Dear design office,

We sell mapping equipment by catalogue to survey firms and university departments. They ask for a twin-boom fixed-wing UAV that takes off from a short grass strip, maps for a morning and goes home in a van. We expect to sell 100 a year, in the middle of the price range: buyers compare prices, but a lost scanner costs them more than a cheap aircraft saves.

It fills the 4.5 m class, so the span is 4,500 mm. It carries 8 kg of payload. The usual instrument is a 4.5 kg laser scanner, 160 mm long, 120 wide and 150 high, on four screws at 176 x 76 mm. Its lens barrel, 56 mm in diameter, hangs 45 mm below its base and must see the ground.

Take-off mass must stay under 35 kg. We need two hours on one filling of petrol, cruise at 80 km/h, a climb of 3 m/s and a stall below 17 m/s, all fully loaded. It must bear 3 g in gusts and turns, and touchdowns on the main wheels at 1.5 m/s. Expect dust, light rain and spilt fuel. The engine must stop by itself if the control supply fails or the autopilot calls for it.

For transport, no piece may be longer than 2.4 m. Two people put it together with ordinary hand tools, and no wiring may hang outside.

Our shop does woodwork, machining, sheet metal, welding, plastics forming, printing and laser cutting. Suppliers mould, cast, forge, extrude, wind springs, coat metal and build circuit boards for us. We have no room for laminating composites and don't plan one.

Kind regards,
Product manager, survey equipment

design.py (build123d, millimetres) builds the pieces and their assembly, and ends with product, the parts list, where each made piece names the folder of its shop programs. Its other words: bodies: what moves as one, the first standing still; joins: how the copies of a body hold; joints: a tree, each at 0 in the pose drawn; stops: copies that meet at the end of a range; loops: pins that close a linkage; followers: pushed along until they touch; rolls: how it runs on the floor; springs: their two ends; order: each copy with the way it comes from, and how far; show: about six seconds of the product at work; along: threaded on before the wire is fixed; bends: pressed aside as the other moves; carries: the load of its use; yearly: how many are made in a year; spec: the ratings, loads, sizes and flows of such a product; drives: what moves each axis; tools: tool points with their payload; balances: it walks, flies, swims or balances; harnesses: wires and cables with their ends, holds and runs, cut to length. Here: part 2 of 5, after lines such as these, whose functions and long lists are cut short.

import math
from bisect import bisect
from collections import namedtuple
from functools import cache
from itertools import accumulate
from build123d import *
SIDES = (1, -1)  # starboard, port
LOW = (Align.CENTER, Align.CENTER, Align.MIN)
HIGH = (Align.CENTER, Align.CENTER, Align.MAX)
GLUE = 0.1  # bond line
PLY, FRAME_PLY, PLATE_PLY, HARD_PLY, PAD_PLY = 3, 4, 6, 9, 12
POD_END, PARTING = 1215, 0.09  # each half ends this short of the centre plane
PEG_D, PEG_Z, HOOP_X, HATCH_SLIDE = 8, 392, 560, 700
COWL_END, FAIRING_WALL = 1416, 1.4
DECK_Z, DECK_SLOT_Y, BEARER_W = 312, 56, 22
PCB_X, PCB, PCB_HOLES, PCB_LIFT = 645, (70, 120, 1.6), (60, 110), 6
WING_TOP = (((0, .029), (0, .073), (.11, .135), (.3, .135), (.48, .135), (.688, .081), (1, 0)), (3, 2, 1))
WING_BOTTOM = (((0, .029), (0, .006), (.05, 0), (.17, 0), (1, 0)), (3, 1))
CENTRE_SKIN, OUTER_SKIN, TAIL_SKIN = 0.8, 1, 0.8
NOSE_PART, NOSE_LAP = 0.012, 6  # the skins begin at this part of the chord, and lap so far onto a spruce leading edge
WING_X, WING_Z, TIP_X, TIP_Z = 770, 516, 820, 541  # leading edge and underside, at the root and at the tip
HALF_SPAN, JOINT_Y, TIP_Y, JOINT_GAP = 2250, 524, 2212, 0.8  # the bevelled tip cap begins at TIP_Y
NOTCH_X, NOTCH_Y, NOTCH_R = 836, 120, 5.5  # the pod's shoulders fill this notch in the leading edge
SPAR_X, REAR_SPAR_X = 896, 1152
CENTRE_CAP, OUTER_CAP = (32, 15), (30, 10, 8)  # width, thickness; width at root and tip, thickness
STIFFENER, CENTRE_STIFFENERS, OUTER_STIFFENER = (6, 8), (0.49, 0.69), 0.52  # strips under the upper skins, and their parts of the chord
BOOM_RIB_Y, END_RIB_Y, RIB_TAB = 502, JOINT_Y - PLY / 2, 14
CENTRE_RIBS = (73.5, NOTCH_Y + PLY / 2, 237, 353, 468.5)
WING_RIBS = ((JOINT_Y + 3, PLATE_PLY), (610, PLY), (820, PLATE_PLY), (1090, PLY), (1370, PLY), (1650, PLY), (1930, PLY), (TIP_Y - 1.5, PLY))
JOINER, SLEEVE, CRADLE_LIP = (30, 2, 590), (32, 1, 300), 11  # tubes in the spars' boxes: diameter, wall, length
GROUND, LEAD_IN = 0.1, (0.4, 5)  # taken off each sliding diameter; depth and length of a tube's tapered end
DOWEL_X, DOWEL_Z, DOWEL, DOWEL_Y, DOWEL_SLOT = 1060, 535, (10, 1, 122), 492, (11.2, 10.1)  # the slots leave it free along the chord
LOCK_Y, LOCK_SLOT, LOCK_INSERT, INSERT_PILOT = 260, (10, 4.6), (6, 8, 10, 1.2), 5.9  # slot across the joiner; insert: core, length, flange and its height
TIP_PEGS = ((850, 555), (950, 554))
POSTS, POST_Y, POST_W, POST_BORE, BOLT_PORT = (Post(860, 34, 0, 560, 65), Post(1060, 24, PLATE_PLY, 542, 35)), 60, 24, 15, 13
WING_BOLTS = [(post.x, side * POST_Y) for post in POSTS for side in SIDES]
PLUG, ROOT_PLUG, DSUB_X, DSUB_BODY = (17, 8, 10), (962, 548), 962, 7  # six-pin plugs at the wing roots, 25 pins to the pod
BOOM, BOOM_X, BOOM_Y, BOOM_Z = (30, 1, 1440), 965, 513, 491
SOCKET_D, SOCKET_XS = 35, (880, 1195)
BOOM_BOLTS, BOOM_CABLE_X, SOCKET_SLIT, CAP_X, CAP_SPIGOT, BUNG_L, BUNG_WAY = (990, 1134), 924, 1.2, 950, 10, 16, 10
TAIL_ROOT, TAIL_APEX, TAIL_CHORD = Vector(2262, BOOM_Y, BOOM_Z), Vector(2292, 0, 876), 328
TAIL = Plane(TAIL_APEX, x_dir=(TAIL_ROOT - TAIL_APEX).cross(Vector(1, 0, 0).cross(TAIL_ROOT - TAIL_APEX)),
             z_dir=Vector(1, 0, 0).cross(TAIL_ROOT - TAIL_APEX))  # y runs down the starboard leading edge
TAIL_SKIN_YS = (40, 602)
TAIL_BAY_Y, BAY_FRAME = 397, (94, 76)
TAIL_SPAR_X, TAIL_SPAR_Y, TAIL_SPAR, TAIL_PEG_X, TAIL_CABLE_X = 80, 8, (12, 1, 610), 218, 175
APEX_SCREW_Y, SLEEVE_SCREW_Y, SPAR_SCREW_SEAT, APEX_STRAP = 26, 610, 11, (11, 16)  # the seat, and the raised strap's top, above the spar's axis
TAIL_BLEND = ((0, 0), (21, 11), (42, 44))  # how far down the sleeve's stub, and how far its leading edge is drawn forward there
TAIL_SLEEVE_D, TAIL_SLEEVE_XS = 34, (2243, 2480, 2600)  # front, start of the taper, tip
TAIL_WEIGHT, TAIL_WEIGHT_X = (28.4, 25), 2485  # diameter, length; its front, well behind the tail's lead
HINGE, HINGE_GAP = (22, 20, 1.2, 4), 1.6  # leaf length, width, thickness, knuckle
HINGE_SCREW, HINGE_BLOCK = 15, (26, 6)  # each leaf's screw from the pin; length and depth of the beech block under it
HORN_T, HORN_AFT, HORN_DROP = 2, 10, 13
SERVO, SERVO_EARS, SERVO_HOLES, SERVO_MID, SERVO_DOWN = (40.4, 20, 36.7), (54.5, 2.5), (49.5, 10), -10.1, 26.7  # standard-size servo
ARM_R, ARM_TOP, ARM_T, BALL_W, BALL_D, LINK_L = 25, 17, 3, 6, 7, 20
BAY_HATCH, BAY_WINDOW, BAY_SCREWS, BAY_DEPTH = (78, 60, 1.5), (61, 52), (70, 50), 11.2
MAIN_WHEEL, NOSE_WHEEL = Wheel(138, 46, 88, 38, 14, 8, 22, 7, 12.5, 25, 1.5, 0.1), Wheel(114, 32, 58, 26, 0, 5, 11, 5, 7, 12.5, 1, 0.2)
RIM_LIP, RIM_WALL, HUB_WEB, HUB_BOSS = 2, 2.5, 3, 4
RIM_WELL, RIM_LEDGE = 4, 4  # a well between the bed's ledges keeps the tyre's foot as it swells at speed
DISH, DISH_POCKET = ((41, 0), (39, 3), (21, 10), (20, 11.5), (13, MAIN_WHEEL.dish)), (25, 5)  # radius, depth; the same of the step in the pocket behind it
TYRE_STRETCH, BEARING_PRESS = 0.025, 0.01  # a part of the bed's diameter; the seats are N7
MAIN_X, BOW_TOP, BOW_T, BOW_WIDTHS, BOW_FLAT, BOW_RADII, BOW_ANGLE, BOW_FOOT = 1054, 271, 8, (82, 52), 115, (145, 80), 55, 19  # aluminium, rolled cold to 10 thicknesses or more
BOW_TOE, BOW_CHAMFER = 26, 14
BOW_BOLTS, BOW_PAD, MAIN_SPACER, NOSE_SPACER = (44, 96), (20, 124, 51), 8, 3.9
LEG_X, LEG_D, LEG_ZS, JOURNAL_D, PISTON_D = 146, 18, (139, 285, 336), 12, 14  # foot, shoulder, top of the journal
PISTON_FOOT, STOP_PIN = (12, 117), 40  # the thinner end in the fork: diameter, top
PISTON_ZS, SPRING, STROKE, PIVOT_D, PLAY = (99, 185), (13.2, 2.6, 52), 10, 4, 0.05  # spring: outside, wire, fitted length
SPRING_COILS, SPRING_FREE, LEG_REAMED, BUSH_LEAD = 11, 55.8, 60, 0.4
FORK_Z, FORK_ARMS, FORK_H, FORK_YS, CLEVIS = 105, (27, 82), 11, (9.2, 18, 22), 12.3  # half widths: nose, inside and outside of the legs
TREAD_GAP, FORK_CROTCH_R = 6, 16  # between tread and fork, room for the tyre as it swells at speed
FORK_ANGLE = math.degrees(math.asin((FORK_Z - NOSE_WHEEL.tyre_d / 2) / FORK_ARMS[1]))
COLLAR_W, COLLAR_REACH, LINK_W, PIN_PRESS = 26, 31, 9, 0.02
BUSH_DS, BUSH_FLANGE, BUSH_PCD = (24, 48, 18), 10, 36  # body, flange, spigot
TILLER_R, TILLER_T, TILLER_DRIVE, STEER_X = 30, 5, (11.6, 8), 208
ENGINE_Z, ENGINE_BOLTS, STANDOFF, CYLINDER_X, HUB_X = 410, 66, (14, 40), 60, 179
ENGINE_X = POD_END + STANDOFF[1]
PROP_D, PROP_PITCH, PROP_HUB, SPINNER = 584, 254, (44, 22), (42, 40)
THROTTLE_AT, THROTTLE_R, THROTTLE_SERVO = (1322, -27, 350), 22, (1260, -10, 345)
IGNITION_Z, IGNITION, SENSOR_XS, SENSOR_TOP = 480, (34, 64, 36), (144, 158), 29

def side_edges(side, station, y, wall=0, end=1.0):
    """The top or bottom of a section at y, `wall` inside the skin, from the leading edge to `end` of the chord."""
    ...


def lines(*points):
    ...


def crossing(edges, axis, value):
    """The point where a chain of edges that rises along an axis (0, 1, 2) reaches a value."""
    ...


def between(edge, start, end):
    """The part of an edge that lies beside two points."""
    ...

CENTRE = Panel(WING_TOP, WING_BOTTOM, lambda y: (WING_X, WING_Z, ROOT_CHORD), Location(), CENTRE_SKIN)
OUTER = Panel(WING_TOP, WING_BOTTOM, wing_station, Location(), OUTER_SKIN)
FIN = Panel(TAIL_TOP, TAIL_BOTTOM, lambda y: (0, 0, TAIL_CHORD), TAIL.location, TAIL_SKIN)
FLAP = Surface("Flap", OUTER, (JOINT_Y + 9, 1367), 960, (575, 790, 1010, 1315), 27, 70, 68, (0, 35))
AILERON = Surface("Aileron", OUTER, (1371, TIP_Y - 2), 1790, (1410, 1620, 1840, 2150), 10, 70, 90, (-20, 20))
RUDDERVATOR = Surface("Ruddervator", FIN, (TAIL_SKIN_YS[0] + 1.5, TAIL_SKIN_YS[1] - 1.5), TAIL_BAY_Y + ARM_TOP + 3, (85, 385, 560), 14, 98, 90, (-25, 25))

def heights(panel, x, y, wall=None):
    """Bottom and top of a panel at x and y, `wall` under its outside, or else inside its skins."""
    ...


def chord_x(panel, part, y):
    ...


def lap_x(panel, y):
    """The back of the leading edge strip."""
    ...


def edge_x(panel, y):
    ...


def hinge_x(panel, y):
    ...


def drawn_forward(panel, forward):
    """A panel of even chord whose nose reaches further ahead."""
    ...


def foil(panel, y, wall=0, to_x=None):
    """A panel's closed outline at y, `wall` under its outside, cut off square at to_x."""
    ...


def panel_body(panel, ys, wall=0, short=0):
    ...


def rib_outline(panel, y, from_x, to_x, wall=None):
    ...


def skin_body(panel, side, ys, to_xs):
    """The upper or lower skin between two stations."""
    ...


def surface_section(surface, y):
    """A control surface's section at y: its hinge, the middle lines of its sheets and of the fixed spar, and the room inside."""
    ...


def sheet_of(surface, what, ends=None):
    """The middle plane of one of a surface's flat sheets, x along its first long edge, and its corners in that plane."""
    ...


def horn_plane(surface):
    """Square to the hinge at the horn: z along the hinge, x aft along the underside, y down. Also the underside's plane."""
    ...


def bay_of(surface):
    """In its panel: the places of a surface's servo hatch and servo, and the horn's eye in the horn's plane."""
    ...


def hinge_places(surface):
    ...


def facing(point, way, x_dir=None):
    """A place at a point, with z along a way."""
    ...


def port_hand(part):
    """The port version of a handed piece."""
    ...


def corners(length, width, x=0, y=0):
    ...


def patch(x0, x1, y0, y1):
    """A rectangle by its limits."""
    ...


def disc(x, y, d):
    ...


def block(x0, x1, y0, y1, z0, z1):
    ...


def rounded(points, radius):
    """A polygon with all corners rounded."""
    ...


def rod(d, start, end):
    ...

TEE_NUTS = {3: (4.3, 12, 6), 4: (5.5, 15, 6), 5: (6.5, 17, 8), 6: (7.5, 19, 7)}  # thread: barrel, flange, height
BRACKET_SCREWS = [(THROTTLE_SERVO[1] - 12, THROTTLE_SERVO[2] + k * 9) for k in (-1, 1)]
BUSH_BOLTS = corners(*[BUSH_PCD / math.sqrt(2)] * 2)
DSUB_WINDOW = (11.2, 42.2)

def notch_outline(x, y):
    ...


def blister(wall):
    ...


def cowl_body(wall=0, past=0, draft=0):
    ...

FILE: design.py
def make_cowl_blister(side):
    with BuildPart() as bulge:
        add(blister(0))
        add(cowl_body(-GLUE), mode=Mode.SUBTRACT)
        add(blister(FAIRING_WALL), mode=Mode.SUBTRACT)
    return bulge.part if side > 0 else port_hand(bulge.part)


# ---------------------------------------------------------------- wing

CENTRE_SKIN_YS = (-JOINT_Y + JOINT_GAP / 2, JOINT_Y - JOINT_GAP / 2)
OUTER_SKIN_YS = (JOINT_Y + JOINT_GAP / 2, TIP_Y - GLUE)
FIN_SKIN_YS = (TAIL_SKIN_YS[0] + GLUE, TAIL_SKIN_YS[1] - GLUE)
CENTRE_SPAR_Y = JOINT_Y - PLY
OUTER_SPAR_YS = (JOINT_Y + PLATE_PLY, TIP_Y - PLY)
BOX_YS = (OUTER_SPAR_YS[0], WING_RIBS[2][0] - WING_RIBS[2][1] / 2)  # here the outer spar is a box round the joiner
BOX_XS = tuple(SPAR_X + k * (CENTRE_CAP[0] / 2 + PLY) for k in (-1, 1))  # the centre spar is one from end to end
WING_FLOOR = WING_Z + CENTRE_SKIN + GLUE
NOTCH_WALL_X = POSTS[0].x - POSTS[0].length / 2 - PLY


def on_top(panel, x, y, wall=0):
    """A place on a panel's upper side, `wall` under its outside; x runs aft along it."""
    a, b, c = (Vector(x + step, y, heights(panel, x + step, y, wall)[1]) for step in (-1, 0, 1))
    return facing(b, (c - a).cross(Vector(0, 1, 0)), c - a)


def centre_openings(upper):
    """What is cut out of a centre skin."""
    if upper:
        return [Pos(Z=WING_Z) * notch_outline(NOTCH_X, NOTCH_Y), *(on_top(CENTRE, x, y) * disc(0, 0, BOLT_PORT) for x, y in WING_BOLTS)]
    holes = [(SPAR_X, LOCK_Y, LOCK_INSERT[2] + 1), (BOOM_CABLE_X, BOOM_Y, 10), *((x, BOOM_Y, 7) for x in BOOM_BOLTS)]
    return [Pos(Z=WING_Z) * face for face in (
        notch_outline(NOTCH_WALL_X, NOTCH_Y), *(disc(x, y, 8) for x, y in WING_BOLTS), *(disc(x, side * y, d) for x, y, d in holes for side in SIDES),
        rounded([(DSUB_X - 9, -29), (DSUB_X + 9, -29), (DSUB_X + 9, 29), (DSUB_X - 9, 29)], 3.2))]


def make_centre_skin(upper):
    with BuildPart() as skin:
        add(skin_body(CENTRE, WING_TOP if upper else WING_BOTTOM, CENTRE_SKIN_YS, [edge_x(CENTRE, 0)] * 2))
        for opening in centre_openings(upper):
            extrude(opening, amount=70, both=True, mode=Mode.SUBTRACT)
    return skin.part


def bay_opening(surface):
    return bay_of(surface)[0] * rounded([(i * (BAY_HATCH[0] / 2 + 0.4), j * (BAY_HATCH[1] / 2 + 0.4)) for i, j in ((-1, -1), (1, -1), (1, 1), (-1, 1))], 4.4)


def hinge_edge(surface, ys, upper):
    """Where a fixed skin ends, at two stations."""
    return [surface_section(surface, y)["fixed skins"][not upper].X for y in ys]


def hinged_skin(surfaces, ys, upper, side):
    """A skin that ends at the hinge line; the lower one has the servo bays."""
    panel = surfaces[0].panel
    with BuildPart() as skin:
        add(skin_body(panel, panel.top if upper else panel.bottom, ys, hinge_edge(surfaces[0], ys, upper)))
        if not upper:
            for surface in surfaces:
                extrude(bay_opening(surface), amount=3, both=True, mode=Mode.SUBTRACT)
    return skin.part if side > 0 else port_hand(skin.part)


def make_wing_skin(upper, side):
    return hinged_skin((FLAP, AILERON), OUTER_SKIN_YS, upper, side)


def make_tail_skin(upper, side):
    return hinged_skin((RUDDERVATOR,), FIN_SKIN_YS, upper, side)


NOSE_YS = {CENTRE: (NOTCH_Y, CENTRE_SKIN_YS[1]), OUTER: (OUTER_SKIN_YS[0], TIP_Y - 0.5), FIN: FIN_SKIN_YS}


def nose_datum(panel, y):
    """On the back of the leading edge strip, level with the nose."""
    return Vector(lap_x(panel, y), y, (side_edges(panel.top, panel.station(y), y)[0] @ 0).Z)


def nose_halves(panel, end):
    """The strip's section at one end, about its own middle: the nose and the land under the skin, above and below."""
    y, (a, b) = NOSE_YS[panel][end], (nose_datum(panel, y) for y in NOSE_YS[panel])
    halves, shift = [], Pos(Vector(0, (end - 0.5) * (b - a).length, 0) - nose_datum(panel, y))
    for side in panel[:2]:
        nose, land = (side_edges(side, panel.station(y), y, wall)[0] for wall in (0, panel.skin + GLUE))
        shoulder = crossing([nose], 0, chord_x(panel, NOSE_PART, y))
        halves.append((shift * nose.trim(0, nose.param_at_point(shoulder)), shift * between(land, shoulder, crossing([land], 0, lap_x(panel, y)))))
    return halves


def nose_section(panel, end):
    (top, upper), (bottom, lower) = nose_halves(panel, end)
    return Wire([top, *lines(top @ 1, upper @ 0), upper, *lines(upper @ 1, lower @ 1), lower, *lines(lower @ 0, bottom @ 1), bottom])


def make_leading_edge(panel, side=1):
    """Rebated for both skins, which lap onto it and so close the torsion box"""
    with BuildPart() as strip:
        loft([Face(nose_section(panel, end)) for end in (0, 1)], ruled=True)
    return strip.part if side > 0 else port_hand(strip.part)


def lying(start, end, aft=Vector(1, 0, 0)):
    """The place of a strip whose y runs from start to end."""
    up = aft.cross(end - start)
    return facing((start + end) / 2, up, (end - start).cross(up))


def leading_edge_place(panel):
    return panel.place * lying(*(nose_datum(panel, y) for y in NOSE_YS[panel]))


STIFFENER_YS = {CENTRE: (PLATE_PLY / 2 - BOOM_RIB_Y, BOOM_RIB_Y - PLATE_PLY / 2), OUTER: OUTER_SPAR_YS}


def stiffener_seat(panel, part, y):
    return Plane(on_top(panel, chord_x(panel, part, y), y, panel.skin + GLUE))


def stiffener_place(panel, part):
    a, b = (stiffener_seat(panel, part, y) for y in STIFFENER_YS[panel])
    return lying(a.origin, b.origin, a.x_dir)


def stiffener_notch(panel, part, y):
    seat, half = stiffener_seat(panel, part, y), STIFFENER[0] / 2 + 0.12
    return Pos(seat.origin.X, seat.origin.Z) * Rot(Z=math.degrees(math.asin(seat.x_dir.Z))) * patch(-half, half, -STIFFENER[1] - GLUE / 2, 3)


def make_stiffener(panel):
    """Divides the upper skin's free width between the spars"""
    with BuildPart() as strip:
        Box(STIFFENER[0], STIFFENER_YS[panel][1] - STIFFENER_YS[panel][0], STIFFENER[1], align=HIGH)
    return strip.part


def spar_at(panel, y):
    """The main spar at y: width and thickness of the caps, underside of the lower and top of the upper one."""
    if panel is CENTRE:
        return (*CENTRE_CAP, *heights(CENTRE, SPAR_X - CENTRE_CAP[0] / 2, 0))
    (y0, y1), (wide, narrow, thick) = OUTER_SPAR_YS, OUTER_CAP
    root, tip = heights(OUTER, SPAR_X - wide / 2, y0), heights(OUTER, SPAR_X + narrow / 2, y1)
    return (wide + (narrow - wide) * max(y - BOX_YS[1], 0) / (y1 - BOX_YS[1]), thick, *(a + (b - a) * (y - y0) / (y1 - y0) for a, b in zip(root, tip)))


JOINER_Y, JOINER_Z = BOX_YS[1] - JOINER[2], sum(spar_at(CENTRE, 0)[2:]) / 2


def spar_notches(y):
    """Where an outer rib crosses the main spar: notches for the caps, and its half of the slot for the web."""
    width, thick, low, high = spar_at(OUTER, y)
    half, slot = width / 2 + GLUE, PLY + GLUE
    return [patch(SPAR_X - half, SPAR_X + half, low - 5, low + thick + GLUE), patch(SPAR_X - half, SPAR_X + half, high - thick - GLUE, high + 5),
            patch(SPAR_X - slot / 2, SPAR_X + slot / 2, low, (low + high) / 2)]


RIB_RING = 7


def rib_window(panel, y, x0, x1):
    (a, d), (b, c) = (heights(panel, x, y, RIB_RING) for x in (x0, x1))
    return rounded([(x0, a), (x1, b), (x1, c), (x0, d)], min(7, (c - b) / 2.6, (d - a) / 2.6))


CENTRE_RIB_XS, NOSE_WINDOW = (lap_x(CENTRE, 0) + GLUE / 2, edge_x(CENTRE, 0) - 12), (794, 868)
RIB_TABS = [patch(x - PLY, x + PLY, JOINER_Z - RIB_TAB / 2, JOINER_Z + RIB_TAB / 2) for x in BOX_XS]


def make_nose_rib(window):
    """Tabbed into the centre spar's front web"""
    with BuildPart() as rib:
        with BuildSketch(Plane.XZ):
            add([rib_outline(CENTRE, 0, CENTRE_RIB_XS[0], BOX_XS[0]), RIB_TABS[0]])
            if window:
                add(rib_window(CENTRE, 0, *NOSE_WINDOW), mode=Mode.SUBTRACT)
        extrude(amount=PLY / 2, both=True)
    return rib.part


def make_centre_rib():
    """Tabbed into the centre spar's rear web"""
    with BuildPart() as rib:
        with BuildSketch(Plane.XZ):
            add([rib_outline(CENTRE, 0, BOX_XS[1], CENTRE_RIB_XS[1]), RIB_TABS[1]])
            add([stiffener_notch(CENTRE, part, 0) for part in CENTRE_STIFFENERS], mode=Mode.SUBTRACT)
            add(patch(REAR_SPAR_X - (PLY + GLUE) / 2, REAR_SPAR_X + (PLY + GLUE) / 2, WING_Z, WING_Z + 8), mode=Mode.SUBTRACT)
            add([rib_window(CENTRE, 0, *xs) for xs in ((923, 978), (998, 1046), (1086, 1122))], mode=Mode.SUBTRACT)
        extrude(amount=PLY / 2, both=True)
    return rib.part


def make_end_rib():
    with BuildPart() as rib:
        with BuildSketch(Plane.XZ):
            add(rib_outline(CENTRE, 0, *CENTRE_RIB_XS))
            add([disc(SPAR_X, JOINER_Z, SLEEVE[0] + GLUE), rib_window(CENTRE, 0, *NOSE_WINDOW)], mode=Mode.SUBTRACT)
            with Locations((DOWEL_X, DOWEL_Z)):
                SlotOverall(*DOWEL_SLOT, mode=Mode.SUBTRACT)
            with Locations(ROOT_PLUG):
                Rectangle(PLUG[0] + GLUE, PLUG[1] + GLUE, mode=Mode.SUBTRACT)
        extrude(amount=PLY / 2, both=True)
    return rib.part


def make_wing_rib(index):
    y, thickness = WING_RIBS[index]
    nose = SPAR_X + OUTER_CAP[0] / 2 + PLY if index == 1 else lap_x(OUTER, y + thickness / 2) + 0.02
    tail, strip = hinge_x(OUTER, y + thickness / 2) - 3 - PLY - 0.02, chord_x(OUTER, OUTER_STIFFENER, y)
    with BuildPart() as rib:
        with BuildSketch(Plane.XZ):
            add(rib_outline(OUTER, y, nose, tail if index else tail + 20))
            if index < 2:
                add(disc(DOWEL_X, DOWEL_Z, DOWEL[0]), mode=Mode.SUBTRACT)
            if index == 0:  # runs on to the trailing edge, over the boom
                add(rib_outline(OUTER, y, hinge_x(OUTER, y), edge_x(OUTER, y) - 6, 0))
                with Locations(ROOT_PLUG):
                    Rectangle(PLUG[0] + GLUE, PLUG[1] + GLUE, mode=Mode.SUBTRACT)
                add([disc(SPAR_X, JOINER_Z, JOINER[0]), rib_window(OUTER, y, *NOSE_WINDOW), rib_window(OUTER, y, 985, 1042)], mode=Mode.SUBTRACT)
            elif index == len(WING_RIBS) - 1:
                add([disc(x, z, PEG_D + 0.2) for x, z in TIP_PEGS], mode=Mode.SUBTRACT)
            else:
                add([stiffener_notch(OUTER, OUTER_STIFFENER, y), rib_window(OUTER, y, 922, strip - 9), rib_window(OUTER, y, strip + 8, min(tail - 12, 1045))], mode=Mode.SUBTRACT)
                if index > 1:
                    add([*spar_notches(y), rib_window(OUTER, y, nose + 16, 872)], mode=Mode.SUBTRACT)
        extrude(amount=thickness / 2, both=True)
    return rib.part


def web_plate(outline, slots=()):
    """A spar web across the span, with slots (y, rib's thickness, from z, to z)."""
    with BuildPart() as web:
        with BuildSketch(Plane.YZ):
            Polygon(*outline, align=None)
            for y, t, z0, z1 in slots:
                add(patch(y - (t + GLUE) / 2, y + (t + GLUE) / 2, z0, z1), mode=Mode.SUBTRACT)
        extrude(amount=PLY / 2, both=True)
    return web.part


def web_outline(panel, x, ys):
    (a, d), (b, c) = (heights(panel, x, y) for y in ys)
    return [(ys[0], a), (ys[1], b), (ys[1], c), (ys[0], d)]


def make_centre_web():
    """One on each side of the caps and sleeves"""
    slot = JOINER_Z - (RIB_TAB + GLUE) / 2, JOINER_Z + (RIB_TAB + GLUE) / 2
    return web_plate(web_outline(CENTRE, BOX_XS[0], (-CENTRE_SPAR_Y, CENTRE_SPAR_Y)), [(side * y, PLY, *slot) for y in CENTRE_RIBS for side in SIDES])


def make_centre_rear_spar():
    return web_plate(web_outline(CENTRE, REAR_SPAR_X + PLY / 2, (-CENTRE_SPAR_Y, CENTRE_SPAR_Y)), [(side * y, PLY, WING_Z + 8, 600) for y in CENTRE_RIBS for side in SIDES])


def make_joiner_web():
    """One on each side of the caps, cradles and joiner"""
    return web_plate(web_outline(OUTER, SPAR_X - OUTER_CAP[0] / 2 - PLY, BOX_YS))


def make_wing_web():
    (y0, (_, thick, low0, high0)), (y1, (_, _, low1, high1)) = ((y, spar_at(OUTER, y)) for y in (BOX_YS[1], OUTER_SPAR_YS[1]))
    outline = [(y0, low0 + thick), (y1, low1 + thick), (y1, high1 - thick), (y0, high0 - thick)]
    return web_plate(outline, [(y, t, sum(spar_at(OUTER, y)[2:]) / 2, 600) for y, t in WING_RIBS[2:-1]])


def make_centre_cap(lower):
    width, thick, _, high = spar_at(CENTRE, 0)
    with BuildPart() as cap:
        with BuildSketch(Plane.XZ):
            add(patch(-width / 2, width / 2, high - JOINER_Z - thick, high - JOINER_Z))
            Circle((SLEEVE[0] + GLUE) / 2, mode=Mode.SUBTRACT)
        extrude(amount=CENTRE_SPAR_Y, both=True)
        if lower:
            with Locations([(0, side * LOCK_Y) for side in SIDES]):
                Hole(INSERT_PILOT / 2)
    return cap.part


def cradle_backs(upper):
    """How far an outer cap lies from the joiner's axis, at each end of the box."""
    return [abs(spar_at(OUTER, y)[2 + upper] - JOINER_Z) - OUTER_CAP[2] - GLUE / 2 for y in BOX_YS]


def make_cradle(upper):
    """Beds the joiner on a spar cap along its whole length; built on its axis"""
    length, (root, end) = BOX_YS[1] - BOX_YS[0], cradle_backs(upper)
    with BuildPart() as cradle:
        with BuildSketch(Plane.XZ):
            Polygon((0, CRADLE_LIP), (length, CRADLE_LIP), (length, end), (0, root), align=None)
        extrude(amount=OUTER_CAP[0] / 2, both=True)
        add(rod(JOINER[0], (0, 0, 0), (length, 0, 0)), mode=Mode.SUBTRACT)
    return cradle.part


def cap_edge():
    """Half the outer cap's width, along its length."""
    return [(spar_at(OUTER, y)[0] / 2, y - BOX_YS[0]) for y in (BOX_YS[0] + GLUE, BOX_YS[1], OUTER_SPAR_YS[1] - 0.03)]


def make_wing_cap():
    with BuildPart() as cap:
        with BuildSketch():
            Polygon(*cap_edge(), *((-x, y) for x, y in cap_edge()[::-1]), align=None)
        extrude(amount=OUTER_CAP[2] / 2, both=True)
    return cap.part


def cap_place(upper):
    a, b = (Vector(SPAR_X, y, spar_at(OUTER, y)[2 + upper] + (0.5 - upper) * OUTER_CAP[2]) for y in OUTER_SPAR_YS)
    return facing(a, Vector(1, 0, 0).cross(b - a), (1, 0, 0))


def make_notch_wall():
    with BuildPart() as wall:
        with BuildSketch(Plane.YZ):
            add(patch(-NOTCH_Y, NOTCH_Y, *heights(CENTRE, NOTCH_WALL_X, 0)))
        extrude(amount=PLY)
    return wall.part


def post_tops(post):
    return [heights(CENTRE, post.x + k * post.length / 2, 0)[1] for k in (-1, 1)]


def make_wing_post(post):
    """Stands from skin to skin against the spar's web or a rib; its counterbore leads bolt and washer to their seat"""
    half, foot, (front, rear) = post.length / 2, WING_FLOOR + post.foot, post_tops(post)
    with BuildPart() as part:
        with BuildSketch(Plane.XZ):
            Polygon((-half, foot), (half, foot), (half, rear), (-half, front), align=None)
        extrude(amount=POST_W / 2, both=True)
        add([rod(6.6, (0, 0, foot), (0, 0, post.seat)), rod(POST_BORE, (0, 0, post.seat), (0, 0, 600))], mode=Mode.SUBTRACT)
    return part.part


PLATE_XS = (BOX_XS[1] + GLUE, REAR_SPAR_X - PLY / 2 - GLUE)


def make_bolt_plate():
    """Lies on the centre wing's lower skin, between the spars and the innermost ribs"""
    half = CENTRE_RIBS[0] - PLY / 2
    with BuildPart() as plate:
        with BuildSketch():
            add(patch(*PLATE_XS, -half, half))
            add([disc(x, y, 6.6) for x, y in WING_BOLTS[2:]], mode=Mode.SUBTRACT)
            with Locations((DSUB_X, 0)):
                Rectangle(*DSUB_WINDOW, mode=Mode.SUBTRACT)
            with Locations((1062, 0)):
                RectangleRounded(155, 2 * POST_Y - POST_W, 15, mode=Mode.SUBTRACT)
        extrude(amount=PLATE_PLY)
    return plate.part


def make_boom_plate():
    """Ties a boom's bolts to both spars and three ribs"""
    with BuildPart() as plate:
        with BuildSketch():
            add(patch(*PLATE_XS, CENTRE_RIBS[-1] + PLY / 2 - BOOM_Y, CENTRE_SPAR_Y - BOOM_Y))
            add([disc(BOOM_CABLE_X, 0, 9), *(disc(x, 0, TEE_NUTS[4][0]) for x in BOOM_BOLTS)], mode=Mode.SUBTRACT)
            with Locations((sum(BOOM_BOLTS) / 2, -18)):
                SlotOverall(100, 24, mode=Mode.SUBTRACT)
        extrude(amount=PLATE_PLY / 2, both=True)
    return plate.part


def make_boom_rib():
    """Stands on the boom plate beside the bolts, and shares the tail's load with the end rib"""
    floor = WING_FLOOR + PLATE_PLY
    with BuildPart() as rib:
        with BuildSketch(Plane.XZ):
            add(rib_outline(CENTRE, 0, *PLATE_XS) & patch(*PLATE_XS, floor, 600))
            add(rounded([(922, floor - 20), (975, floor - 20), (975, 558), (922, 558)], 10), mode=Mode.SUBTRACT)  # the loom's way
            with Locations((DOWEL_X, DOWEL_Z)):
                SlotOverall(*DOWEL_SLOT, mode=Mode.SUBTRACT)
        extrude(amount=PLATE_PLY / 2, both=True)
    return rib.part


def make_tube(size, holes=()):
    """A tube along z; each hole (z, diameter, both walls) comes in from +x."""
    d, wall, length = size
    with BuildPart() as tube:
        with BuildSketch():
            Circle(d / 2)
            Circle(d / 2 - wall, mode=Mode.SUBTRACT)
        extrude(amount=length)
        for z, hole, both in holes:
            add(rod(hole, (d, 0, z), (-d * both, 0, z)), mode=Mode.SUBTRACT)
    return tube.part


def make_plug_tube(size, slot=None):
    """A ground tube along z that tapers toward z = 0; the lock screw's tip enters its slot from +x."""
    d, wall, length = size
    with BuildPart() as tube:
        with BuildSketch(Plane.XZ):
            Polygon((d / 2 - wall, 0), *ground_profile(size), (d / 2 - wall, length), align=None)
        revolve(axis=Axis.Z)
        if slot:
            with BuildSketch(Plane.YZ):
                with Locations((0, slot)):
                    SlotOverall(*LOCK_SLOT)
            extrude(amount=d, mode=Mode.SUBTRACT)
    return tube.part


def ground_profile(size):
    r = (size[0] - GROUND) / 2
    return [(r - LEAD_IN[0], 0), (r, LEAD_IN[1]), (r, size[2])]


HONED_SLEEVE = (SLEEVE[0], SLEEVE[1] - GROUND / 2, SLEEVE[2])
SLEEVE_HOLES = [(LOCK_Y - JOINT_Y + SLEEVE[2], 4.5, False)]
BOOM_HOLES = [(x - BOOM_X, 4.2, True) for x in BOOM_BOLTS]
TAIL_SPAR_HOLES = [(y - TAIL_SPAR_Y, 3.1, True) for y in (APEX_SCREW_Y, SLEEVE_SCREW_Y)]


def make_wing_tip(side):
    """Its underside sweeps up at 45 degrees to the upper skin."""
    def under_bevel(wall):
        return facing((0, HALF_SPAN - wall * math.sqrt(2), heights(OUTER, SPAR_X, HALF_SPAN, 0)[1]), (0, 1, -1), (1, 0, 0)) * block(0, 2000, -200, 200, 0, 200)

    with BuildPart() as tip:
        add(panel_body(OUTER, (TIP_Y, HALF_SPAN + 5)) - under_bevel(0))
        add(panel_body(OUTER, (TIP_Y + 2, HALF_SPAN + 5), 1.2, 20) - under_bevel(1.2), mode=Mode.SUBTRACT)
        add([rod(12, (x, TIP_Y - 1, 556), (x, TIP_Y + 2, 556)) for x in (880, 920)], mode=Mode.SUBTRACT)  # let the powder out
        add([rod(PEG_D, (x, TIP_Y - 4, z), (x, TIP_Y + 0.5, z)) for x, z in TIP_PEGS])
    return tip.part if side > 0 else port_hand(tip.part)


# ---------------------------------------------------------------- control surfaces

def make_surface_skin(surface, what):
    plane, outline = sheet_of(surface, what)
    with BuildPart() as skin:
        with BuildSketch():
            Polygon(*outline, align=None)
            if what == "lower skin":
                horn = horn_plane(surface)[0]
                start, end = (tuple(plane.to_local_coords(horn.from_local_coords((x, horn_room(surface)[3][1], 0))))[:2] for x in (0, horn_room(surface)[3][0] + HORN_FOOT))
                with Locations(Pos((Vector(start) + Vector(end)) / 2) * Rot(Z=math.degrees(math.atan2(end[1] - start[1], end[0] - start[0])))):
                    Rectangle(math.dist(start, end) + 1, HORN_T + 0.4, mode=Mode.SUBTRACT)
        extrude(amount=surface.panel.skin / 2, both=True)
    return skin.part


def hinge_spar(surfaces, what, ends=None):
    """A plywood strip with a notch that each hinge leaf lies in."""
    plane, outline = sheet_of(surfaces[0], what, ends)
    depth = HINGE[2] / abs(plane.y_dir.dot(sheet_of(surfaces[0], "upper skin")[0].z_dir))
    with BuildPart() as spar:
        with BuildSketch():
            Polygon(*outline, align=None)
            with Locations([(plane.to_local_coords(surface_section(s, y)["axis"][0]).X, 0) for s in surfaces for y in s.hinges]):
                Rectangle(HINGE[1] + 2 * GLUE, 2 * depth, mode=Mode.SUBTRACT)
        extrude(amount=PLY / 2, both=True)
    return spar.part


HINGE_BED = HINGE[3] / 2 - HINGE[2]  # a leaf's underside, above the pin


def hinge_block_outline(surface):
    """(x, z) about the screw: the front bevel fits the moving spar, and the rear one the fixed spar."""
    frame, outline = Plane(surface.panel.place.inverse() * hinge_places(surface)[0]), []
    for what, way in (("spar", 1), ("fixed spar", -1)):
        spar = sheet_of(surface, what)[0]
        slant = spar.z_dir.dot(frame.x_dir)
        for z in (HINGE_BED, HINGE_BED - HINGE_BLOCK[1])[::way]:
            middle = (spar.origin - frame.from_local_coords((0, 0, z))).dot(spar.z_dir) / slant
            outline.append((middle + way * ((PLY + GLUE) / 2 / abs(slant) - HINGE_SCREW), z))
    return outline


def make_hinge_block(surface):
    """Glued to a spar; takes a leaf's screw"""
    with BuildPart() as part:
        with BuildSketch(Plane.XZ):
            Polygon(*hinge_block_outline(surface), align=None)
        extrude(amount=HINGE_BLOCK[0] / 2, both=True)
        Hole(0.7)
    return part.part


WING_REAR_SPAR_YS = (JOINT_Y + PLATE_PLY + 0.12, TIP_Y - 0.3)


def make_surface_spar(surface):
    return hinge_spar([surface], "spar")


def make_wing_rear_spar():
    return hinge_spar([FLAP, AILERON], "fixed spar", WING_REAR_SPAR_YS)

def make_tail_rear_spar():
    return hinge_spar([RUDDERVATOR], "fixed spar", TAIL_SKIN_YS)


def surface_rib_y(surface, end):
    return surface.ends[end] + (0.5 - end) * PLY


def make_surface_rib(surface, end):
    with BuildPart() as rib:
        with BuildSketch(Plane.XZ):
            Polygon(*((p.X, p.Z) for p in surface_section(surface, surface_rib_y(surface, end))["room"][::-1]), align=None)
        extrude(amount=PLY / 2, both=True)
    return rib.part


HORN_FOOT = 28


def horn_room(surface):
    """The inside of a control surface in its horn's plane."""
    plane = horn_plane(surface)[0]
    ends = ([plane.to_local_coords(p) for p in surface_section(surface, y)["room"]] for y in surface.ends)
    return [tuple(a + (b - a) * (a.Z / (a.Z - b.Z)))[:2] for a, b in zip(*ends)]


def make_horn(surface):
    """A middle rib whose blade stands out through the lower skin"""
    room, (x, y) = horn_room(surface), bay_of(surface)[2]
    front, rear = Vector(room[3]), Vector(room[2])
    heel = front + (rear - front) * (HORN_FOOT / (rear.X - front.X))
    with BuildPart() as horn:
        with BuildSketch():
            Polygon(*room[:3], (heel.X, heel.Y), (x + 3, y + 3.9), (x - 4.8, y - 1), room[3], align=None)
            with Locations((x, y)):
                Circle(5)
                Circle(1.55, mode=Mode.SUBTRACT)
        extrude(amount=HORN_T / 2, both=True)
    return horn.part


def make_servo_frame(surface):
    """In the wing it reaches from spar to spar, in the tail from rib to rib"""
    bay, half = Plane(bay_of(surface)[0]), BAY_FRAME[1] / 2
    with BuildPart() as frame:
        with BuildSketch():
            if surface.panel is FIN:
                RectangleRounded(*BAY_FRAME, 4)
            else:
                ys = bay.origin.Y - 60, bay.origin.Y + 60
                spars = [*((hinge_x(OUTER, y) - 3 - PLY - GLUE / 2, y) for y in ys), *((SPAR_X + (spar_at(OUTER, y)[0] + GLUE) / 2, y) for y in ys[::-1])]
                spars = [tuple(bay.to_local_coords(Vector(x, y, heights(OUTER, x, y)[0])))[:2] for x, y in spars]
                Polygon(*spars, align=None)
                add(patch(-200, 200, -half, half), mode=Mode.INTERSECT)
                if surface is FLAP:
                    with Locations((-66, 0)):
                        RectangleRounded(42, BAY_WINDOW[1], 10, mode=Mode.SUBTRACT)
            RectangleRounded(*BAY_WINDOW, 3, mode=Mode.SUBTRACT)
            with Locations(corners(*BAY_SCREWS)):
                Circle(0.8, mode=Mode.SUBTRACT)
        extrude(amount=PLATE_PLY / 2, both=True)
    return frame.part


def make_servo_hatch(surface, side):
    """The servo lies on its side between two posts, and its arm stands out through a slot."""
    place, servo, _ = bay_of(surface)
    servo = place.inverse() * servo
    with BuildPart() as hatch:
        with BuildSketch(Plane.XY.offset(surface.panel.skin + GLUE)):
            RectangleRounded(*BAY_HATCH[:2], 4)
            with Locations(corners(*BAY_SCREWS)):
                Circle(1.25, mode=Mode.SUBTRACT)
        extrude(amount=-BAY_HATCH[2])
        with Locations([servo * Pos(SERVO_MID + k * SERVO_HOLES[0] / 2, 0.5, 0) for k in (-1, 1)]):
            Box(8.4, SERVO[1] + 1, 11, align=HIGH)
        with Locations([servo * Pos(x, y) for x, y in corners(*SERVO_HOLES, SERVO_MID)]):
            Cylinder(1.15, 12, align=HIGH, mode=Mode.SUBTRACT)
        with Locations(servo * Pos(0, BAY_DEPTH, ARM_TOP - ARM_T / 2)):
            Box(34, 8, ARM_T + 1.6, mode=Mode.SUBTRACT)
    return hatch.part if side > 0 else port_hand(hatch.part)


# ---------------------------------------------------------------- booms and tail

def socket_body():
    """The boom's socket with its nose cap and pylon, before they are parted."""
    (x0, x1), r = SOCKET_XS, SOCKET_D / 2
    with BuildPart() as body:
        with BuildSketch():
            with BuildLine():
                Bezier((x0, 0), (x0, r), (x0 + 40, r))
                Polyline((x0 + 40, r), (x1, r), (x1, 0), (x0, 0))
            make_face()
        revolve(axis=Axis.X)
        with BuildSketch():
            with Locations(((x0 + x1) / 2 + 10, 0)):
                SlotOverall(x1 - x0 - 26, 18)
        extrude(amount=WING_Z - BOOM_Z)
    return body.part


CAP_SCREW_X = CAP_X + CAP_SPIGOT / 2


def make_boom_socket():
    """Slit along both sides, so that the bolts draw its lower half against the boom."""
    x1, r, rise, bore = SOCKET_XS[1], SOCKET_D / 2, WING_Z - BOOM_Z, BOOM[0] / 2 + 0.15
    with BuildPart() as socket:
        add(socket_body())
        split(bisect_by=Plane.YZ.offset(CAP_X))
        add([rod(14, (x, 0, 0), (x, 0, -r - 0.5)) for x in BOOM_BOLTS])
        with BuildSketch():
            Polygon((CAP_X, 0), (x1, 0), (x1, bore + 0.8), (x1 - 2, bore), (BOOM_X, bore), (BOOM_X, r - 5), (BOOM_X - 3, r - 5), (BOOM_X - 3, r - 3), (CAP_X, r - 3), align=None)
        revolve(axis=Axis.X, mode=Mode.SUBTRACT)
        with BuildSketch(Plane.XZ):
            SlotCenterPoint((x1, 0), (BOOM_X + 2, 0), SOCKET_SLIT)
        extrude(amount=SOCKET_D, both=True, mode=Mode.SUBTRACT)
        add([rod(2.5, (CAP_SCREW_X, 0, 0), (CAP_SCREW_X, 0, -rise)), *(rod(4.5, (x, 0, -rise), (x, 0, rise)) for x in BOOM_BOLTS)], mode=Mode.SUBTRACT)
    return socket.part


def make_socket_cap():
    """Comes off forward and leaves the tail's plug hanging free, to be mated by hand."""
    r, rise, end = SOCKET_D / 2, WING_Z - BOOM_Z, CAP_X + CAP_SPIGOT
    with BuildPart() as cap:
        add(socket_body() & block(0, CAP_X, -r - 1, r + 1, -r - 1, rise - 0.2))
        add(rod(2 * r - 6.4, (CAP_X, 0, 0), (end, 0, 0)))
        chamfer(cap.edges().sort_by(Axis.X)[-1], 0.6)
        with BuildSketch():
            x0 = SOCKET_XS[0] + 8
            Polygon((x0, 0), (end, 0), (end, r - 7.5), (CAP_X - 2, r - 7.5), (CAP_X - 6, r - 2.5), (x0 + 20, r - 2.5), (x0, r - 9), align=None)
        revolve(axis=Axis.X, mode=Mode.SUBTRACT)
        with BuildSketch():
            SlotCenterPoint((end, 0), (BOOM_CABLE_X, 0), 10)
        extrude(amount=rise, mode=Mode.SUBTRACT)
        add(rod(6, (CAP_SCREW_X, 0, 10 - r), (CAP_SCREW_X, 0, 6 - r)))
        add(rod(1.7, (CAP_SCREW_X, 0, 0), (CAP_SCREW_X, 0, -r)), mode=Mode.SUBTRACT)
    return cap.part


def make_boom_bung():
    """Bonded in flush with the boom's mouth; a plug at each bolt keeps the tube round, and the tail's lead passes beside them"""
    r = BOOM[0] / 2 - BOOM[1] - GLUE
    with BuildPart() as bung:
        for z, _, _ in BOOM_HOLES:
            with BuildSketch(Plane.XY.offset(z)):
                Circle(r)
                for side in SIDES:
                    SlotCenterPoint((0, side * 2 * r), (0, side * BUNG_WAY), 8, mode=Mode.SUBTRACT)
            extrude(amount=BUNG_L / 2, both=True)
        Box(2 * r - 0.4, 2, BOOM_HOLES[1][0], align=LOW)
        add([rod(d + 0.2, (-r, 0, z), (r, 0, z)) for z, d, _ in BOOM_HOLES], mode=Mode.SUBTRACT)
    return bung.part


def make_tail_rib():
    with BuildPart() as rib:
        with BuildSketch(Plane.XZ):
            add(rib_outline(FIN, 0, lap_x(FIN, 0) + GLUE / 2, hinge_x(FIN, 0) - 3 - PLY))
            add([disc(TAIL_SPAR_X, 0, TAIL_SPAR[0] + GLUE), disc(TAIL_PEG_X, 0, 8.2)], mode=Mode.SUBTRACT)
            for x, length, height in ((46, 36, 12), (120, 48, 17), (TAIL_CABLE_X, 48, 17)):
                with Locations((x, 0)):
                    SlotOverall(length, height, mode=Mode.SUBTRACT)
        extrude(amount=PLY / 2, both=True)
    return rib.part


FITTING_WALL = 1.2


def spar_screw_hole(y):
    """Pilot, clearance and counterbore for a screw across the tail spar."""
    return [rod(d, (TAIL_SPAR_X, y, z), (TAIL_SPAR_X, y, 20)) for d, z in ((2.3, -20), (3.2, 0), (6.5, SPAR_SCREW_SEAT))]


def make_tail_sleeve(side):
    """The panel's root and the sleeve that is bonded over the boom; built on the boom's axis."""
    (x0, x1, x2), r, bore = TAIL_SLEEVE_XS, TAIL_SLEEVE_D / 2, BOOM[0] / 2 + GLUE
    panel, y = Pos(0, -BOOM_Y, -BOOM_Z) * TAIL.location, TAIL_SKIN_YS[1]
    beyond = facing((0, 0, 0), TAIL.z_dir.cross(Vector(1, 0, 0)), (1, 0, 0)) * block(2000, 3000, -100, 100, 0, 200)
    with BuildPart() as room:
        add(panel * panel_body(FIN, (y + FITTING_WALL, y + 70), FITTING_WALL, 30) - beyond)
        add(panel * rod(TAIL_SPAR[0] + 6, (TAIL_SPAR_X, y, 0), (TAIL_SPAR_X, y + 70, 0)), mode=Mode.SUBTRACT)
        add(panel * rod(10, (TAIL_SPAR_X, SLEEVE_SCREW_Y, -20), (TAIL_SPAR_X, SLEEVE_SCREW_Y, 20)), mode=Mode.SUBTRACT)
        add(rod(2 * bore + 3, (x0, 0, 0), (x2, 0, 0)), mode=Mode.SUBTRACT)
    with BuildPart() as sleeve:
        with BuildSketch():
            with BuildLine():
                Polyline((x2, 0), (x0, 0), (x0, r), (x1, r))
                Bezier((x1, r), (x2 - 40, r), (x2, r / 2), (x2, 0))
            make_face()
        revolve(axis=Axis.X)
        stub = Solid.make_loft([foil(drawn_forward(FIN, forward), y + down) for down, forward in TAIL_BLEND])
        add(panel * stub - beyond - block(0, x0 + 1, -100, 100, -100, 100))
        add(room.part, mode=Mode.SUBTRACT)
        with BuildSketch():
            stop = BOOM_X + BOOM[2]
            Polygon((x0, 0), (x2 - 35, 0), (x2 - 35, 9), (x1 + 30, bore - 0.8), (stop, bore - 0.8), (stop, bore), (x0 + 2, bore), (x0, bore + 0.6), align=None)
        revolve(axis=Axis.X, mode=Mode.SUBTRACT)
        add(panel * rod(TAIL_SPAR[0] + 0.2, (TAIL_SPAR_X, y - 1, 0), (TAIL_SPAR_X, TAIL_SPAR_Y + TAIL_SPAR[2] + 0.5, 0)), mode=Mode.SUBTRACT)
        add(panel * rod(16, (TAIL_CABLE_X, y - 1, 0), (TAIL_CABLE_X, y + 30, 0)), mode=Mode.SUBTRACT)
        add(panel * rod(10, (46, y - 1, 0), (46, y + 3, 0)), mode=Mode.SUBTRACT)  # lets the powder out
        for step in spar_screw_hole(SLEEVE_SCREW_Y):
            add(panel * step, mode=Mode.SUBTRACT)
        add(panel * rod(8, (TAIL_PEG_X, y - 6, 0), (TAIL_PEG_X, y + 0.5, 0)))
    return sleeve.part if side > 0 else port_hand(sleeve.part)


def make_tail_weight():
    """Bonded into the tail sleeve behind the boom; balances a heavy payload"""
    with BuildPart() as weight:
        Cylinder(TAIL_WEIGHT[0] / 2, TAIL_WEIGHT[1], align=LOW)
        chamfer(weight.edges().filter_by(GeomType.CIRCLE), 0.5)
    return weight.part


APEX_CORNER = (290, 40)  # where and at what angle the ridge's rear corner is cut away


def make_apex_joiner():
    """The mitred ridge that takes both tail spars; built about the leading edge's apex."""
    panel, y = Pos(-TAIL_APEX) * TAIL.location, TAIL_SKIN_YS[0]
    corner = Pos(APEX_CORNER[0], 0, 0) * Rot(Z=APEX_CORNER[1])
    with BuildPart() as half:
        add(panel_body(FIN, (-50, y)) - corner * block(-100, 100, -100, 0, -30, 30))
        with BuildSketch():
            SlotCenterPoint((TAIL_SPAR_X, 0), (TAIL_SPAR_X, y - APEX_STRAP[0] / 2 - 1), APEX_STRAP[0])
        extrude(amount=APEX_STRAP[1])
        add(panel_body(FIN, (-60, y - FITTING_WALL), FITTING_WALL, 22) - corner * block(-100, 100, -100, FITTING_WALL, -30, 30)
            - block(TAIL_SPAR_X - 9, TAIL_SPAR_X + 9, -70, y, -30, 30), mode=Mode.SUBTRACT)
        add(rod(TAIL_SPAR[0] + 0.3, (TAIL_SPAR_X, TAIL_SPAR_Y - 0.5, 0), (TAIL_SPAR_X, y, 0)), mode=Mode.SUBTRACT)
        add([rod(10, (x, y - 3, 0), (x, y, 0)) for x in (46, 120, TAIL_CABLE_X)], mode=Mode.SUBTRACT)  # let the powder out
        for step in spar_screw_hole(APEX_SCREW_Y):
            add(step, mode=Mode.SUBTRACT)
        add(rod(8, (TAIL_PEG_X, y - 0.5, 0), (TAIL_PEG_X, y + 8, 0)))
        chamfer(half.edges().sort_by(Axis.Y)[-1], 1)
    with BuildPart() as joiner:
        add(panel * half.part & block(-50, 400, 0, 200, -200, 200))
        mirror(about=Plane.XZ)
    return joiner.part


# ---------------------------------------------------------------- landing gear

def bow_line():
    """The bow's outer face to starboard, as (y, z): start, middle and end of each bend; and the length of the straight between them."""
    big, small = (r + BOW_T for r in BOW_RADII)
    turn = math.radians(BOW_ANGLE)
    arch = [(BOW_FLAT + big * math.sin(a), BOW_TOP - big * (1 - math.cos(a))) for a in (0, turn / 2, turn)]
    knee_z = MAIN_WHEEL.tyre_d / 2 + BOW_FOOT
    straight = (arch[2][1] - knee_z - small * math.cos(turn)) / math.sin(turn)
    knee_y = arch[2][0] + straight * math.cos(turn) - small * math.sin(turn)
    return arch, [(knee_y + small * math.sin(a), knee_z + small * math.cos(a)) for a in (turn, turn / 2 + math.pi / 4, math.pi / 2)], straight


BOW_Y = bow_line()[1][2][0]


def make_main_bow():
    arch, knee, straight = bow_line()
    axle_z, (wide, narrow) = MAIN_WHEEL.tyre_d / 2, (w / 2 for w in BOW_WIDTHS)
    turn = math.radians(BOW_ANGLE)
    under = [(y - BOW_T * math.sin(a), z - BOW_T * math.cos(a)) for (y, z), a in zip(arch + knee, (0, turn / 2, turn, turn, turn / 2 + math.pi / 4, math.pi / 2))]
    with BuildPart() as bow:
        with BuildSketch(Plane.YZ):
            with BuildLine():
                for face in (arch + knee, under):
                    ThreePointArc(face[:3])
                    Line(face[2], face[3])
                    ThreePointArc(face[3:])
                Polyline(arch[0], (0, BOW_TOP), (0, BOW_TOP - BOW_T), under[0])
                Polyline(knee[2], (BOW_Y, axle_z - BOW_TOE), (BOW_Y - BOW_T, axle_z - BOW_TOE), under[5])
            make_face()
        extrude(amount=wide, both=True)
        with BuildSketch(Plane((0, *arch[2]), x_dir=(1, 0, 0), z_dir=(0, math.sin(turn), math.cos(turn)))):  # the legs taper from arch to knee
            Polygon((wide, 0), (wide + 5, 0), (wide + 5, 300), (narrow, 300), (narrow, straight), align=None)
            mirror(about=Plane.YZ)
        extrude(amount=70, both=True, mode=Mode.SUBTRACT)
        chamfer(bow.edges().filter_by(Axis.Y).group_by(Axis.Z)[0], BOW_CHAMFER)
        add(rod(MAIN_WHEEL.axle + 0.2, (0, BOW_Y - 10, axle_z), (0, BOW_Y, axle_z)), mode=Mode.SUBTRACT)
        mirror(about=Plane.XZ)
        with Locations([(x, y, BOW_TOP) for x, y in corners(*BOW_BOLTS)]):
            Hole(3.3, BOW_T)
    return bow.part


def hub_pocket(wheel):
    """The ring pocket in a hub's inner face: inner and outer radius, depth"""
    return wheel.bearing_d / 2 + HUB_BOSS, wheel.rim_d / 2 - RIM_LIP - RIM_WELL - RIM_WALL, wheel.rim_w - wheel.dish - HUB_WEB


def make_hub(wheel):
    r, half, (boss, wall, depth) = wheel.rim_d / 2, wheel.rim_w / 2, hub_pocket(wheel)
    with BuildPart() as hub:
        with BuildSketch(Plane.XZ):
            add(patch((wheel.bearing_d - BEARING_PRESS) / 2, r, -half, half))
            add([patch(r - RIM_LIP, r, RIM_LIP - half, half - RIM_LIP), patch(boss, wall, -half, depth - half)], mode=Mode.SUBTRACT)
            add(patch(wall + RIM_WALL, r, RIM_LIP + RIM_LEDGE - half, half - RIM_LIP - RIM_LEDGE), mode=Mode.SUBTRACT)
            if wheel.dish:
                Polygon((0, half), (0, half - wheel.dish), *((radius, half - sunk) for radius, sunk in DISH[::-1]), align=None, mode=Mode.SUBTRACT)
                add(patch(DISH_POCKET[0], wall, -half, depth + DISH_POCKET[1] - half), mode=Mode.SUBTRACT)
        revolve(axis=Axis.Z)
    return hub.part


def make_tyre(wheel):
    r, outer, half, bead = wheel.rim_d / 2, wheel.tyre_d / 2, wheel.tyre_w / 2, wheel.rim_w / 2 - RIM_LIP
    bore, foot = (r - RIM_LIP) * (1 - TYRE_STRETCH), bead - RIM_LEDGE
    with BuildPart() as tyre:
        with BuildSketch(Plane.XZ):
            with BuildLine():
                Polyline((bore - RIM_WELL, 0), (bore - RIM_WELL, foot), (bore, foot), (bore, bead), (r, bead))
                Bezier((r, bead), (r + 1, half), (r + 10, half))
                Bezier((r + 10, half), (outer - 2, half), (outer, half * 0.6), (outer, 0))
                mirror(about=Plane.XZ)
            make_face()
        revolve(axis=Axis.Z)
    return tyre.part


def make_spacer(outside, bore, length):
    with BuildPart() as spacer:
        Cylinder(outside / 2, length, align=LOW)
        Hole(bore / 2)
    return spacer.part


def axle_spacer(wheel, length=None):
    """Sizes of a spacer that bears on a wheel's inner rings; without a length, the one between them."""
    return wheel.race, wheel.axle + 0.2, length or wheel.rim_w - wheel.dish + wheel.end_gap - 2 * (wheel.bearing_w - wheel.flange)


PIN_Z = LEG_ZS[0] + FORK_H / 2
BORE_TOP = PISTON_ZS[1] + SPRING[2]
LEG_TOP = LEG_ZS[2] + TILLER_T - 0.3


def make_nose_leg():
    foot, shoulder, top = LEG_ZS
    journal = (JOURNAL_D - 2 * PLAY) / 2
    with BuildPart() as leg:
        with BuildSketch(Plane.XZ):
            Polygon((0, BORE_TOP), (PISTON_D / 2 - 0.1, BORE_TOP), (PISTON_D / 2 - 0.1, foot + LEG_REAMED), (PISTON_D / 2, foot + LEG_REAMED), (PISTON_D / 2, foot), (LEG_D / 2, foot),
                    (LEG_D / 2, shoulder), (journal, shoulder), (journal, top), (0, top), align=None)
        revolve(axis=Axis.Z)
        with BuildSketch(Plane.XY.offset(top)):
            SlotOverall(TILLER_DRIVE[0] - PLAY, TILLER_DRIVE[1] - PLAY)
        extrude(amount=LEG_TOP - top)
        add([rod(4, (0, 0, LEG_TOP), (0, 0, LEG_TOP - 12)), rod(3.3, (0, 0, LEG_TOP), (0, 0, LEG_TOP - 15))], mode=Mode.SUBTRACT)
        add(rod(PIVOT_D, (0, -LEG_D, PIN_Z), (0, LEG_D, PIN_Z)), mode=Mode.SUBTRACT)
    return leg.part


def make_nose_piston():
    with BuildPart() as piston:
        add([rod(PISTON_FOOT[0], (0, 0, PISTON_ZS[0]), (0, 0, PISTON_FOOT[1])), rod(PISTON_D - PLAY, (0, 0, PISTON_FOOT[1]), (0, 0, PISTON_ZS[1]))])
        rims = piston.edges().filter_by(GeomType.CIRCLE).sort_by(Axis.Z)
        chamfer([rims[0], rims[-1]], 0.5)
        with BuildSketch(Plane.XZ):
            add(disc(0, FORK_Z, PIVOT_D + PLAY))
            with Locations((0, PIN_Z - STROKE / 2)):
                SlotOverall(STROKE + PIVOT_D, PIVOT_D + 0.2, rotation=90)  # its ends stop the stroke
        extrude(amount=PISTON_D, both=True, mode=Mode.SUBTRACT)
    return piston.part


def collar_plan():
    with BuildSketch() as plan:
        Circle(COLLAR_W / 2)
        Polygon((0, COLLAR_W / 2), (-14, COLLAR_W / 2), (-24, FORK_YS[0]), (-COLLAR_REACH - FORK_H / 2, FORK_YS[0]), (-COLLAR_REACH - FORK_H / 2, 0), (0, 0), align=None)
        mirror(about=Plane.XZ)
        with Locations((-COLLAR_REACH - 6, 0)):
            RectangleRounded(32, CLEVIS, 3.2, mode=Mode.SUBTRACT)
        Circle(LEG_D / 2 + PLAY / 2, mode=Mode.SUBTRACT)
    return plan.sketch


def make_leg_collar():
    with BuildPart() as collar:
        extrude(collar_plan(), amount=FORK_H / 2, both=True)
        with BuildSketch(Plane.XZ):
            SlotCenterToCenter(2 * COLLAR_REACH, FORK_H)
            add([disc(0, 0, PIVOT_D - PIN_PRESS), disc(-COLLAR_REACH, 0, PIVOT_D + PLAY)], mode=Mode.SUBTRACT)
        extrude(amount=COLLAR_W, both=True, mode=Mode.INTERSECT)
    return collar.part


def fork_plan():
    (nose, inside, outside), front, rear = FORK_YS, -FORK_ARMS[0] - FORK_H / 2, FORK_ARMS[1] + FORK_H / 2
    with BuildSketch() as plan:
        Polygon((front, 0), (rear, 0), (rear, outside), (27, outside), (7, nose), (front, nose), align=None)
        fillet([v for v in plan.vertices() if 0 < v.X < 40], 8)
        mirror(about=Plane.XZ)
        with Locations((-18, 0)):
            RectangleRounded(60, CLEVIS, 3.2, mode=Mode.SUBTRACT)
        with Locations((FORK_ARMS[1], 0)):
            RectangleRounded(NOSE_WHEEL.tyre_d + 2 * TREAD_GAP, 2 * inside, FORK_CROTCH_R, mode=Mode.SUBTRACT)
    return plan.sketch


def make_nose_fork():
    with BuildPart() as fork:
        extrude(fork_plan(), amount=FORK_H / 2, both=True)
        with BuildSketch(Plane.XZ):
            with Locations(((FORK_ARMS[1] - FORK_ARMS[0]) / 2, 0)):
                SlotCenterToCenter(sum(FORK_ARMS), FORK_H)
            add([disc(-FORK_ARMS[0], 0, PIVOT_D + PLAY), disc(0, 0, PIVOT_D + PLAY), disc(FORK_ARMS[1], 0, NOSE_WHEEL.axle + PLAY)], mode=Mode.SUBTRACT)
        extrude(amount=2 * FORK_YS[2], both=True, mode=Mode.INTERSECT)
    return fork.part


FORK = Pos(LEG_X, 0, FORK_Z) * Rot(Y=FORK_ANGLE)
LINK_TOP, LINK_FOOT = Vector(LEG_X - COLLAR_REACH, 0, PIN_Z), (FORK * Pos(-FORK_ARMS[0], 0, 0)).position
NOSE_AXLE = (FORK * Pos(FORK_ARMS[1], 0, 0)).position
LINK_LENGTH = (LINK_TOP - LINK_FOOT).length


def make_drag_link():
    with BuildPart() as link:
        with BuildSketch():
            SlotCenterToCenter(LINK_LENGTH, LINK_W)
            add([disc(k * LINK_LENGTH / 2, 0, PIVOT_D + PLAY) for k in (-1, 1)], mode=Mode.SUBTRACT)
        extrude(amount=PISTON_FOOT[0] / 2, both=True)
    return link.part


BUSH_ZS = (LEG_ZS[1], DECK_Z - BUSH_FLANGE, DECK_Z, LEG_ZS[2] - 0.2)


def make_steering_bush():
    with BuildPart() as bush:
        add([rod(d, (0, 0, z0), (0, 0, z1)) for d, z0, z1 in zip(BUSH_DS, BUSH_ZS, BUSH_ZS[1:])])
        with BuildSketch():
            Circle(JOURNAL_D / 2)
            with Locations(BUSH_BOLTS):
                Circle(2.25)
        extrude(amount=LEG_TOP, mode=Mode.SUBTRACT)
        chamfer(bush.edges().group_by(Axis.Z)[0].sort_by(SortBy.LENGTH)[0], BUSH_LEAD)
    return bush.part


def make_tiller():
    lean = math.asin(5 / TILLER_R)
    flank_points = [(r * math.cos(lean), y + r * math.sin(lean)) for r, y in ((10, 0), (5, TILLER_R))]
    with BuildPart() as tiller:
        with BuildSketch():
            add([disc(0, 0, 20), disc(0, TILLER_R, 10)])
            Polygon(*flank_points, *((-x, y) for x, y in flank_points[::-1]), align=None)
            SlotOverall(*TILLER_DRIVE, mode=Mode.SUBTRACT)
            add(disc(0, TILLER_R, 3), mode=Mode.SUBTRACT)
        extrude(amount=TILLER_T)
    return tiller.part


# ---------------------------------------------------------------- engine bay and electrics

PILOT, SPINNER_BORE, SPINNER_SEAT, SPINNER_FLUTE, HUB_THREAD = (10, 30), (10.1, 12, 1.8), 8, 10, 14  # diameter, length; diameter, depth, drill point
HUB_BOLTS = corners(*[29 / math.sqrt(2)] * 2)


def spinner_profile():
    """(r, z): the end of the straight rim, a point on the ogive, the tip."""
    r, length = SPINNER[0] / 2, SPINNER[1]
    radius = ((r - 2) ** 2 + (length - 10) ** 2) / (2 * (r - 2))
    return (r, 10), (r - radius + math.sqrt(radius ** 2 - 15 ** 2), 25), (2, length), radius


def make_spinner():
    *ogive, _ = spinner_profile()
    with BuildPart() as spinner:
        with BuildSketch(Plane.XZ):
            with BuildLine():
                ThreePointArc(ogive)
                Polyline(ogive[2], (0, SPINNER[1]), (0, 0), (SPINNER[0] / 2, 0), ogive[0])
            make_face()
        revolve(axis=Axis.Z)
        Cylinder(SPINNER_BORE[0] / 2, SPINNER_BORE[1], align=LOW, mode=Mode.SUBTRACT)
        with Locations((0, 0, SPINNER_BORE[1])):
            Cone(SPINNER_BORE[0] / 2, 0, SPINNER_BORE[2], align=LOW, mode=Mode.SUBTRACT)
        with Locations(HUB_BOLTS):
            Hole(2.65)
        with BuildSketch(Plane.XY.offset(SPINNER_SEAT)):
            for x, y in HUB_BOLTS:
                SlotCenterPoint((2 * x, 2 * y), (x, y), SPINNER_FLUTE)
        extrude(amount=SPINNER[1], mode=Mode.SUBTRACT)
    return spinner.part


def make_throttle_bracket():
    """Built on its servo's origin; the foot lies on the firewall."""
    foot = POD_END - THROTTLE_SERVO[0]
    with BuildPart() as bracket:
        add([block(foot, 20, -15, 15, -7, 0), block(foot, foot + 3, -15, 15, -7, 18)])
        with BuildSketch():
            with Locations((SERVO_MID, 0)):
                Rectangle(SERVO[0] + 0.6, SERVO[1] + 0.6)
                with Locations(corners(*SERVO_HOLES)):
                    Circle(1.15)
        extrude(amount=-7, mode=Mode.SUBTRACT)
        add([rod(3.3, (foot, z - THROTTLE_SERVO[2], THROTTLE_SERVO[1] - y), (foot + 3, z - THROTTLE_SERVO[2], THROTTLE_SERVO[1] - y)) for y, z in BRACKET_SCREWS], mode=Mode.SUBTRACT)
    return bracket.part


def make_distribution_board():
    with BuildPart() as board:
        with BuildSketch():
            Rectangle(*PCB[:2])
            with Locations(corners(*PCB_HOLES)):
                Circle(1.6, mode=Mode.SUBTRACT)
        extrude(amount=PCB[2])
    return board.part


# ---------------------------------------------------------------- bought units

def make_engine():
    """60 cc opposed twin with carburettor and silencers; x along the crankshaft from the mounting face."""
    x = CYLINDER_X
    with BuildPart() as engine:
        with BuildSketch(Plane.XZ):  # one cylinder, with its fins, plug cap and silencer
            with Locations((x, 0)):
                Circle(20)
        extrude(amount=-92)
        for y in range(42, 91, 6):
            with BuildSketch(Plane.XZ.offset(-y)):
                with Locations((x, 0)):
                    RectangleRounded(58, 54, 12)
            extrude(amount=-2)
        add([rod(14, (x, 90, 0), (x, 116, 0)), rod(10, (x, 108, 0), (x - 22, 108, 0))])
        add([rod(17, (x, 55, -10), (x, 55, -45)), rod(30, (x - 30, 55, -50), (x + 42, 55, -50)), rod(12, (x + 33, 55, -50), (x + 33, 55, -104))])
        mirror(about=Plane.XZ)
        with BuildSketch():
            Polygon((0, 0), (HUB_X - 19, 0), (HUB_X - 19, 17), (x + 50, 22), (x + 38, 28), (x - 38, 28), (x - 45, 22), (0, 22), align=None)
        revolve(axis=Axis.X)
        with BuildSketch(Plane.YZ):
            RectangleRounded(ENGINE_BOLTS + 14, ENGINE_BOLTS + 14, 7)
            with PolarLocations(52, 4):
                Circle(27, mode=Mode.SUBTRACT)
            with Locations(corners(ENGINE_BOLTS, ENGINE_BOLTS)):
                Circle(2.75, mode=Mode.SUBTRACT)
        extrude(amount=6)
        add([block(x - 19, x + 19, -21, 21, -44, -14), block(x - 16, x + 18, -22, 18, -76, -44), rod(24, (x, 0, -76), (x, 0, -84))])  # reed block, carburettor
        add([rod(4, (x - 16, 0, -49), (x - 26, 0, -49)), block(*SENSOR_XS, -5, 5, 10, SENSOR_TOP)])  # fuel nipple, crank sensor
        add(rod(15.2, (HUB_X - 50, 0, 0), (HUB_X, 0, 0)), mode=Mode.SUBTRACT)
        shaft = Vector(THROTTLE_AT) - (ENGINE_X, 0, ENGINE_Z)
        add(rod(5.1, shaft, shaft + (0, 20, 0)), mode=Mode.SUBTRACT)
    return engine.part


def make_crankshaft():
    """With its propeller hub; z = 0 is the hub's face."""
    with BuildPart() as crank:
        add([rod(15.1, (0, 0, -49.9), (0, 0, -18)), rod(42, (0, 0, -18.9), (0, 0, 0)), rod(PILOT[0], (0, 0, 0), (0, 0, PILOT[1]))])
        with Locations(HUB_BOLTS):
            Hole(2.5, HUB_THREAD)
    return crank.part
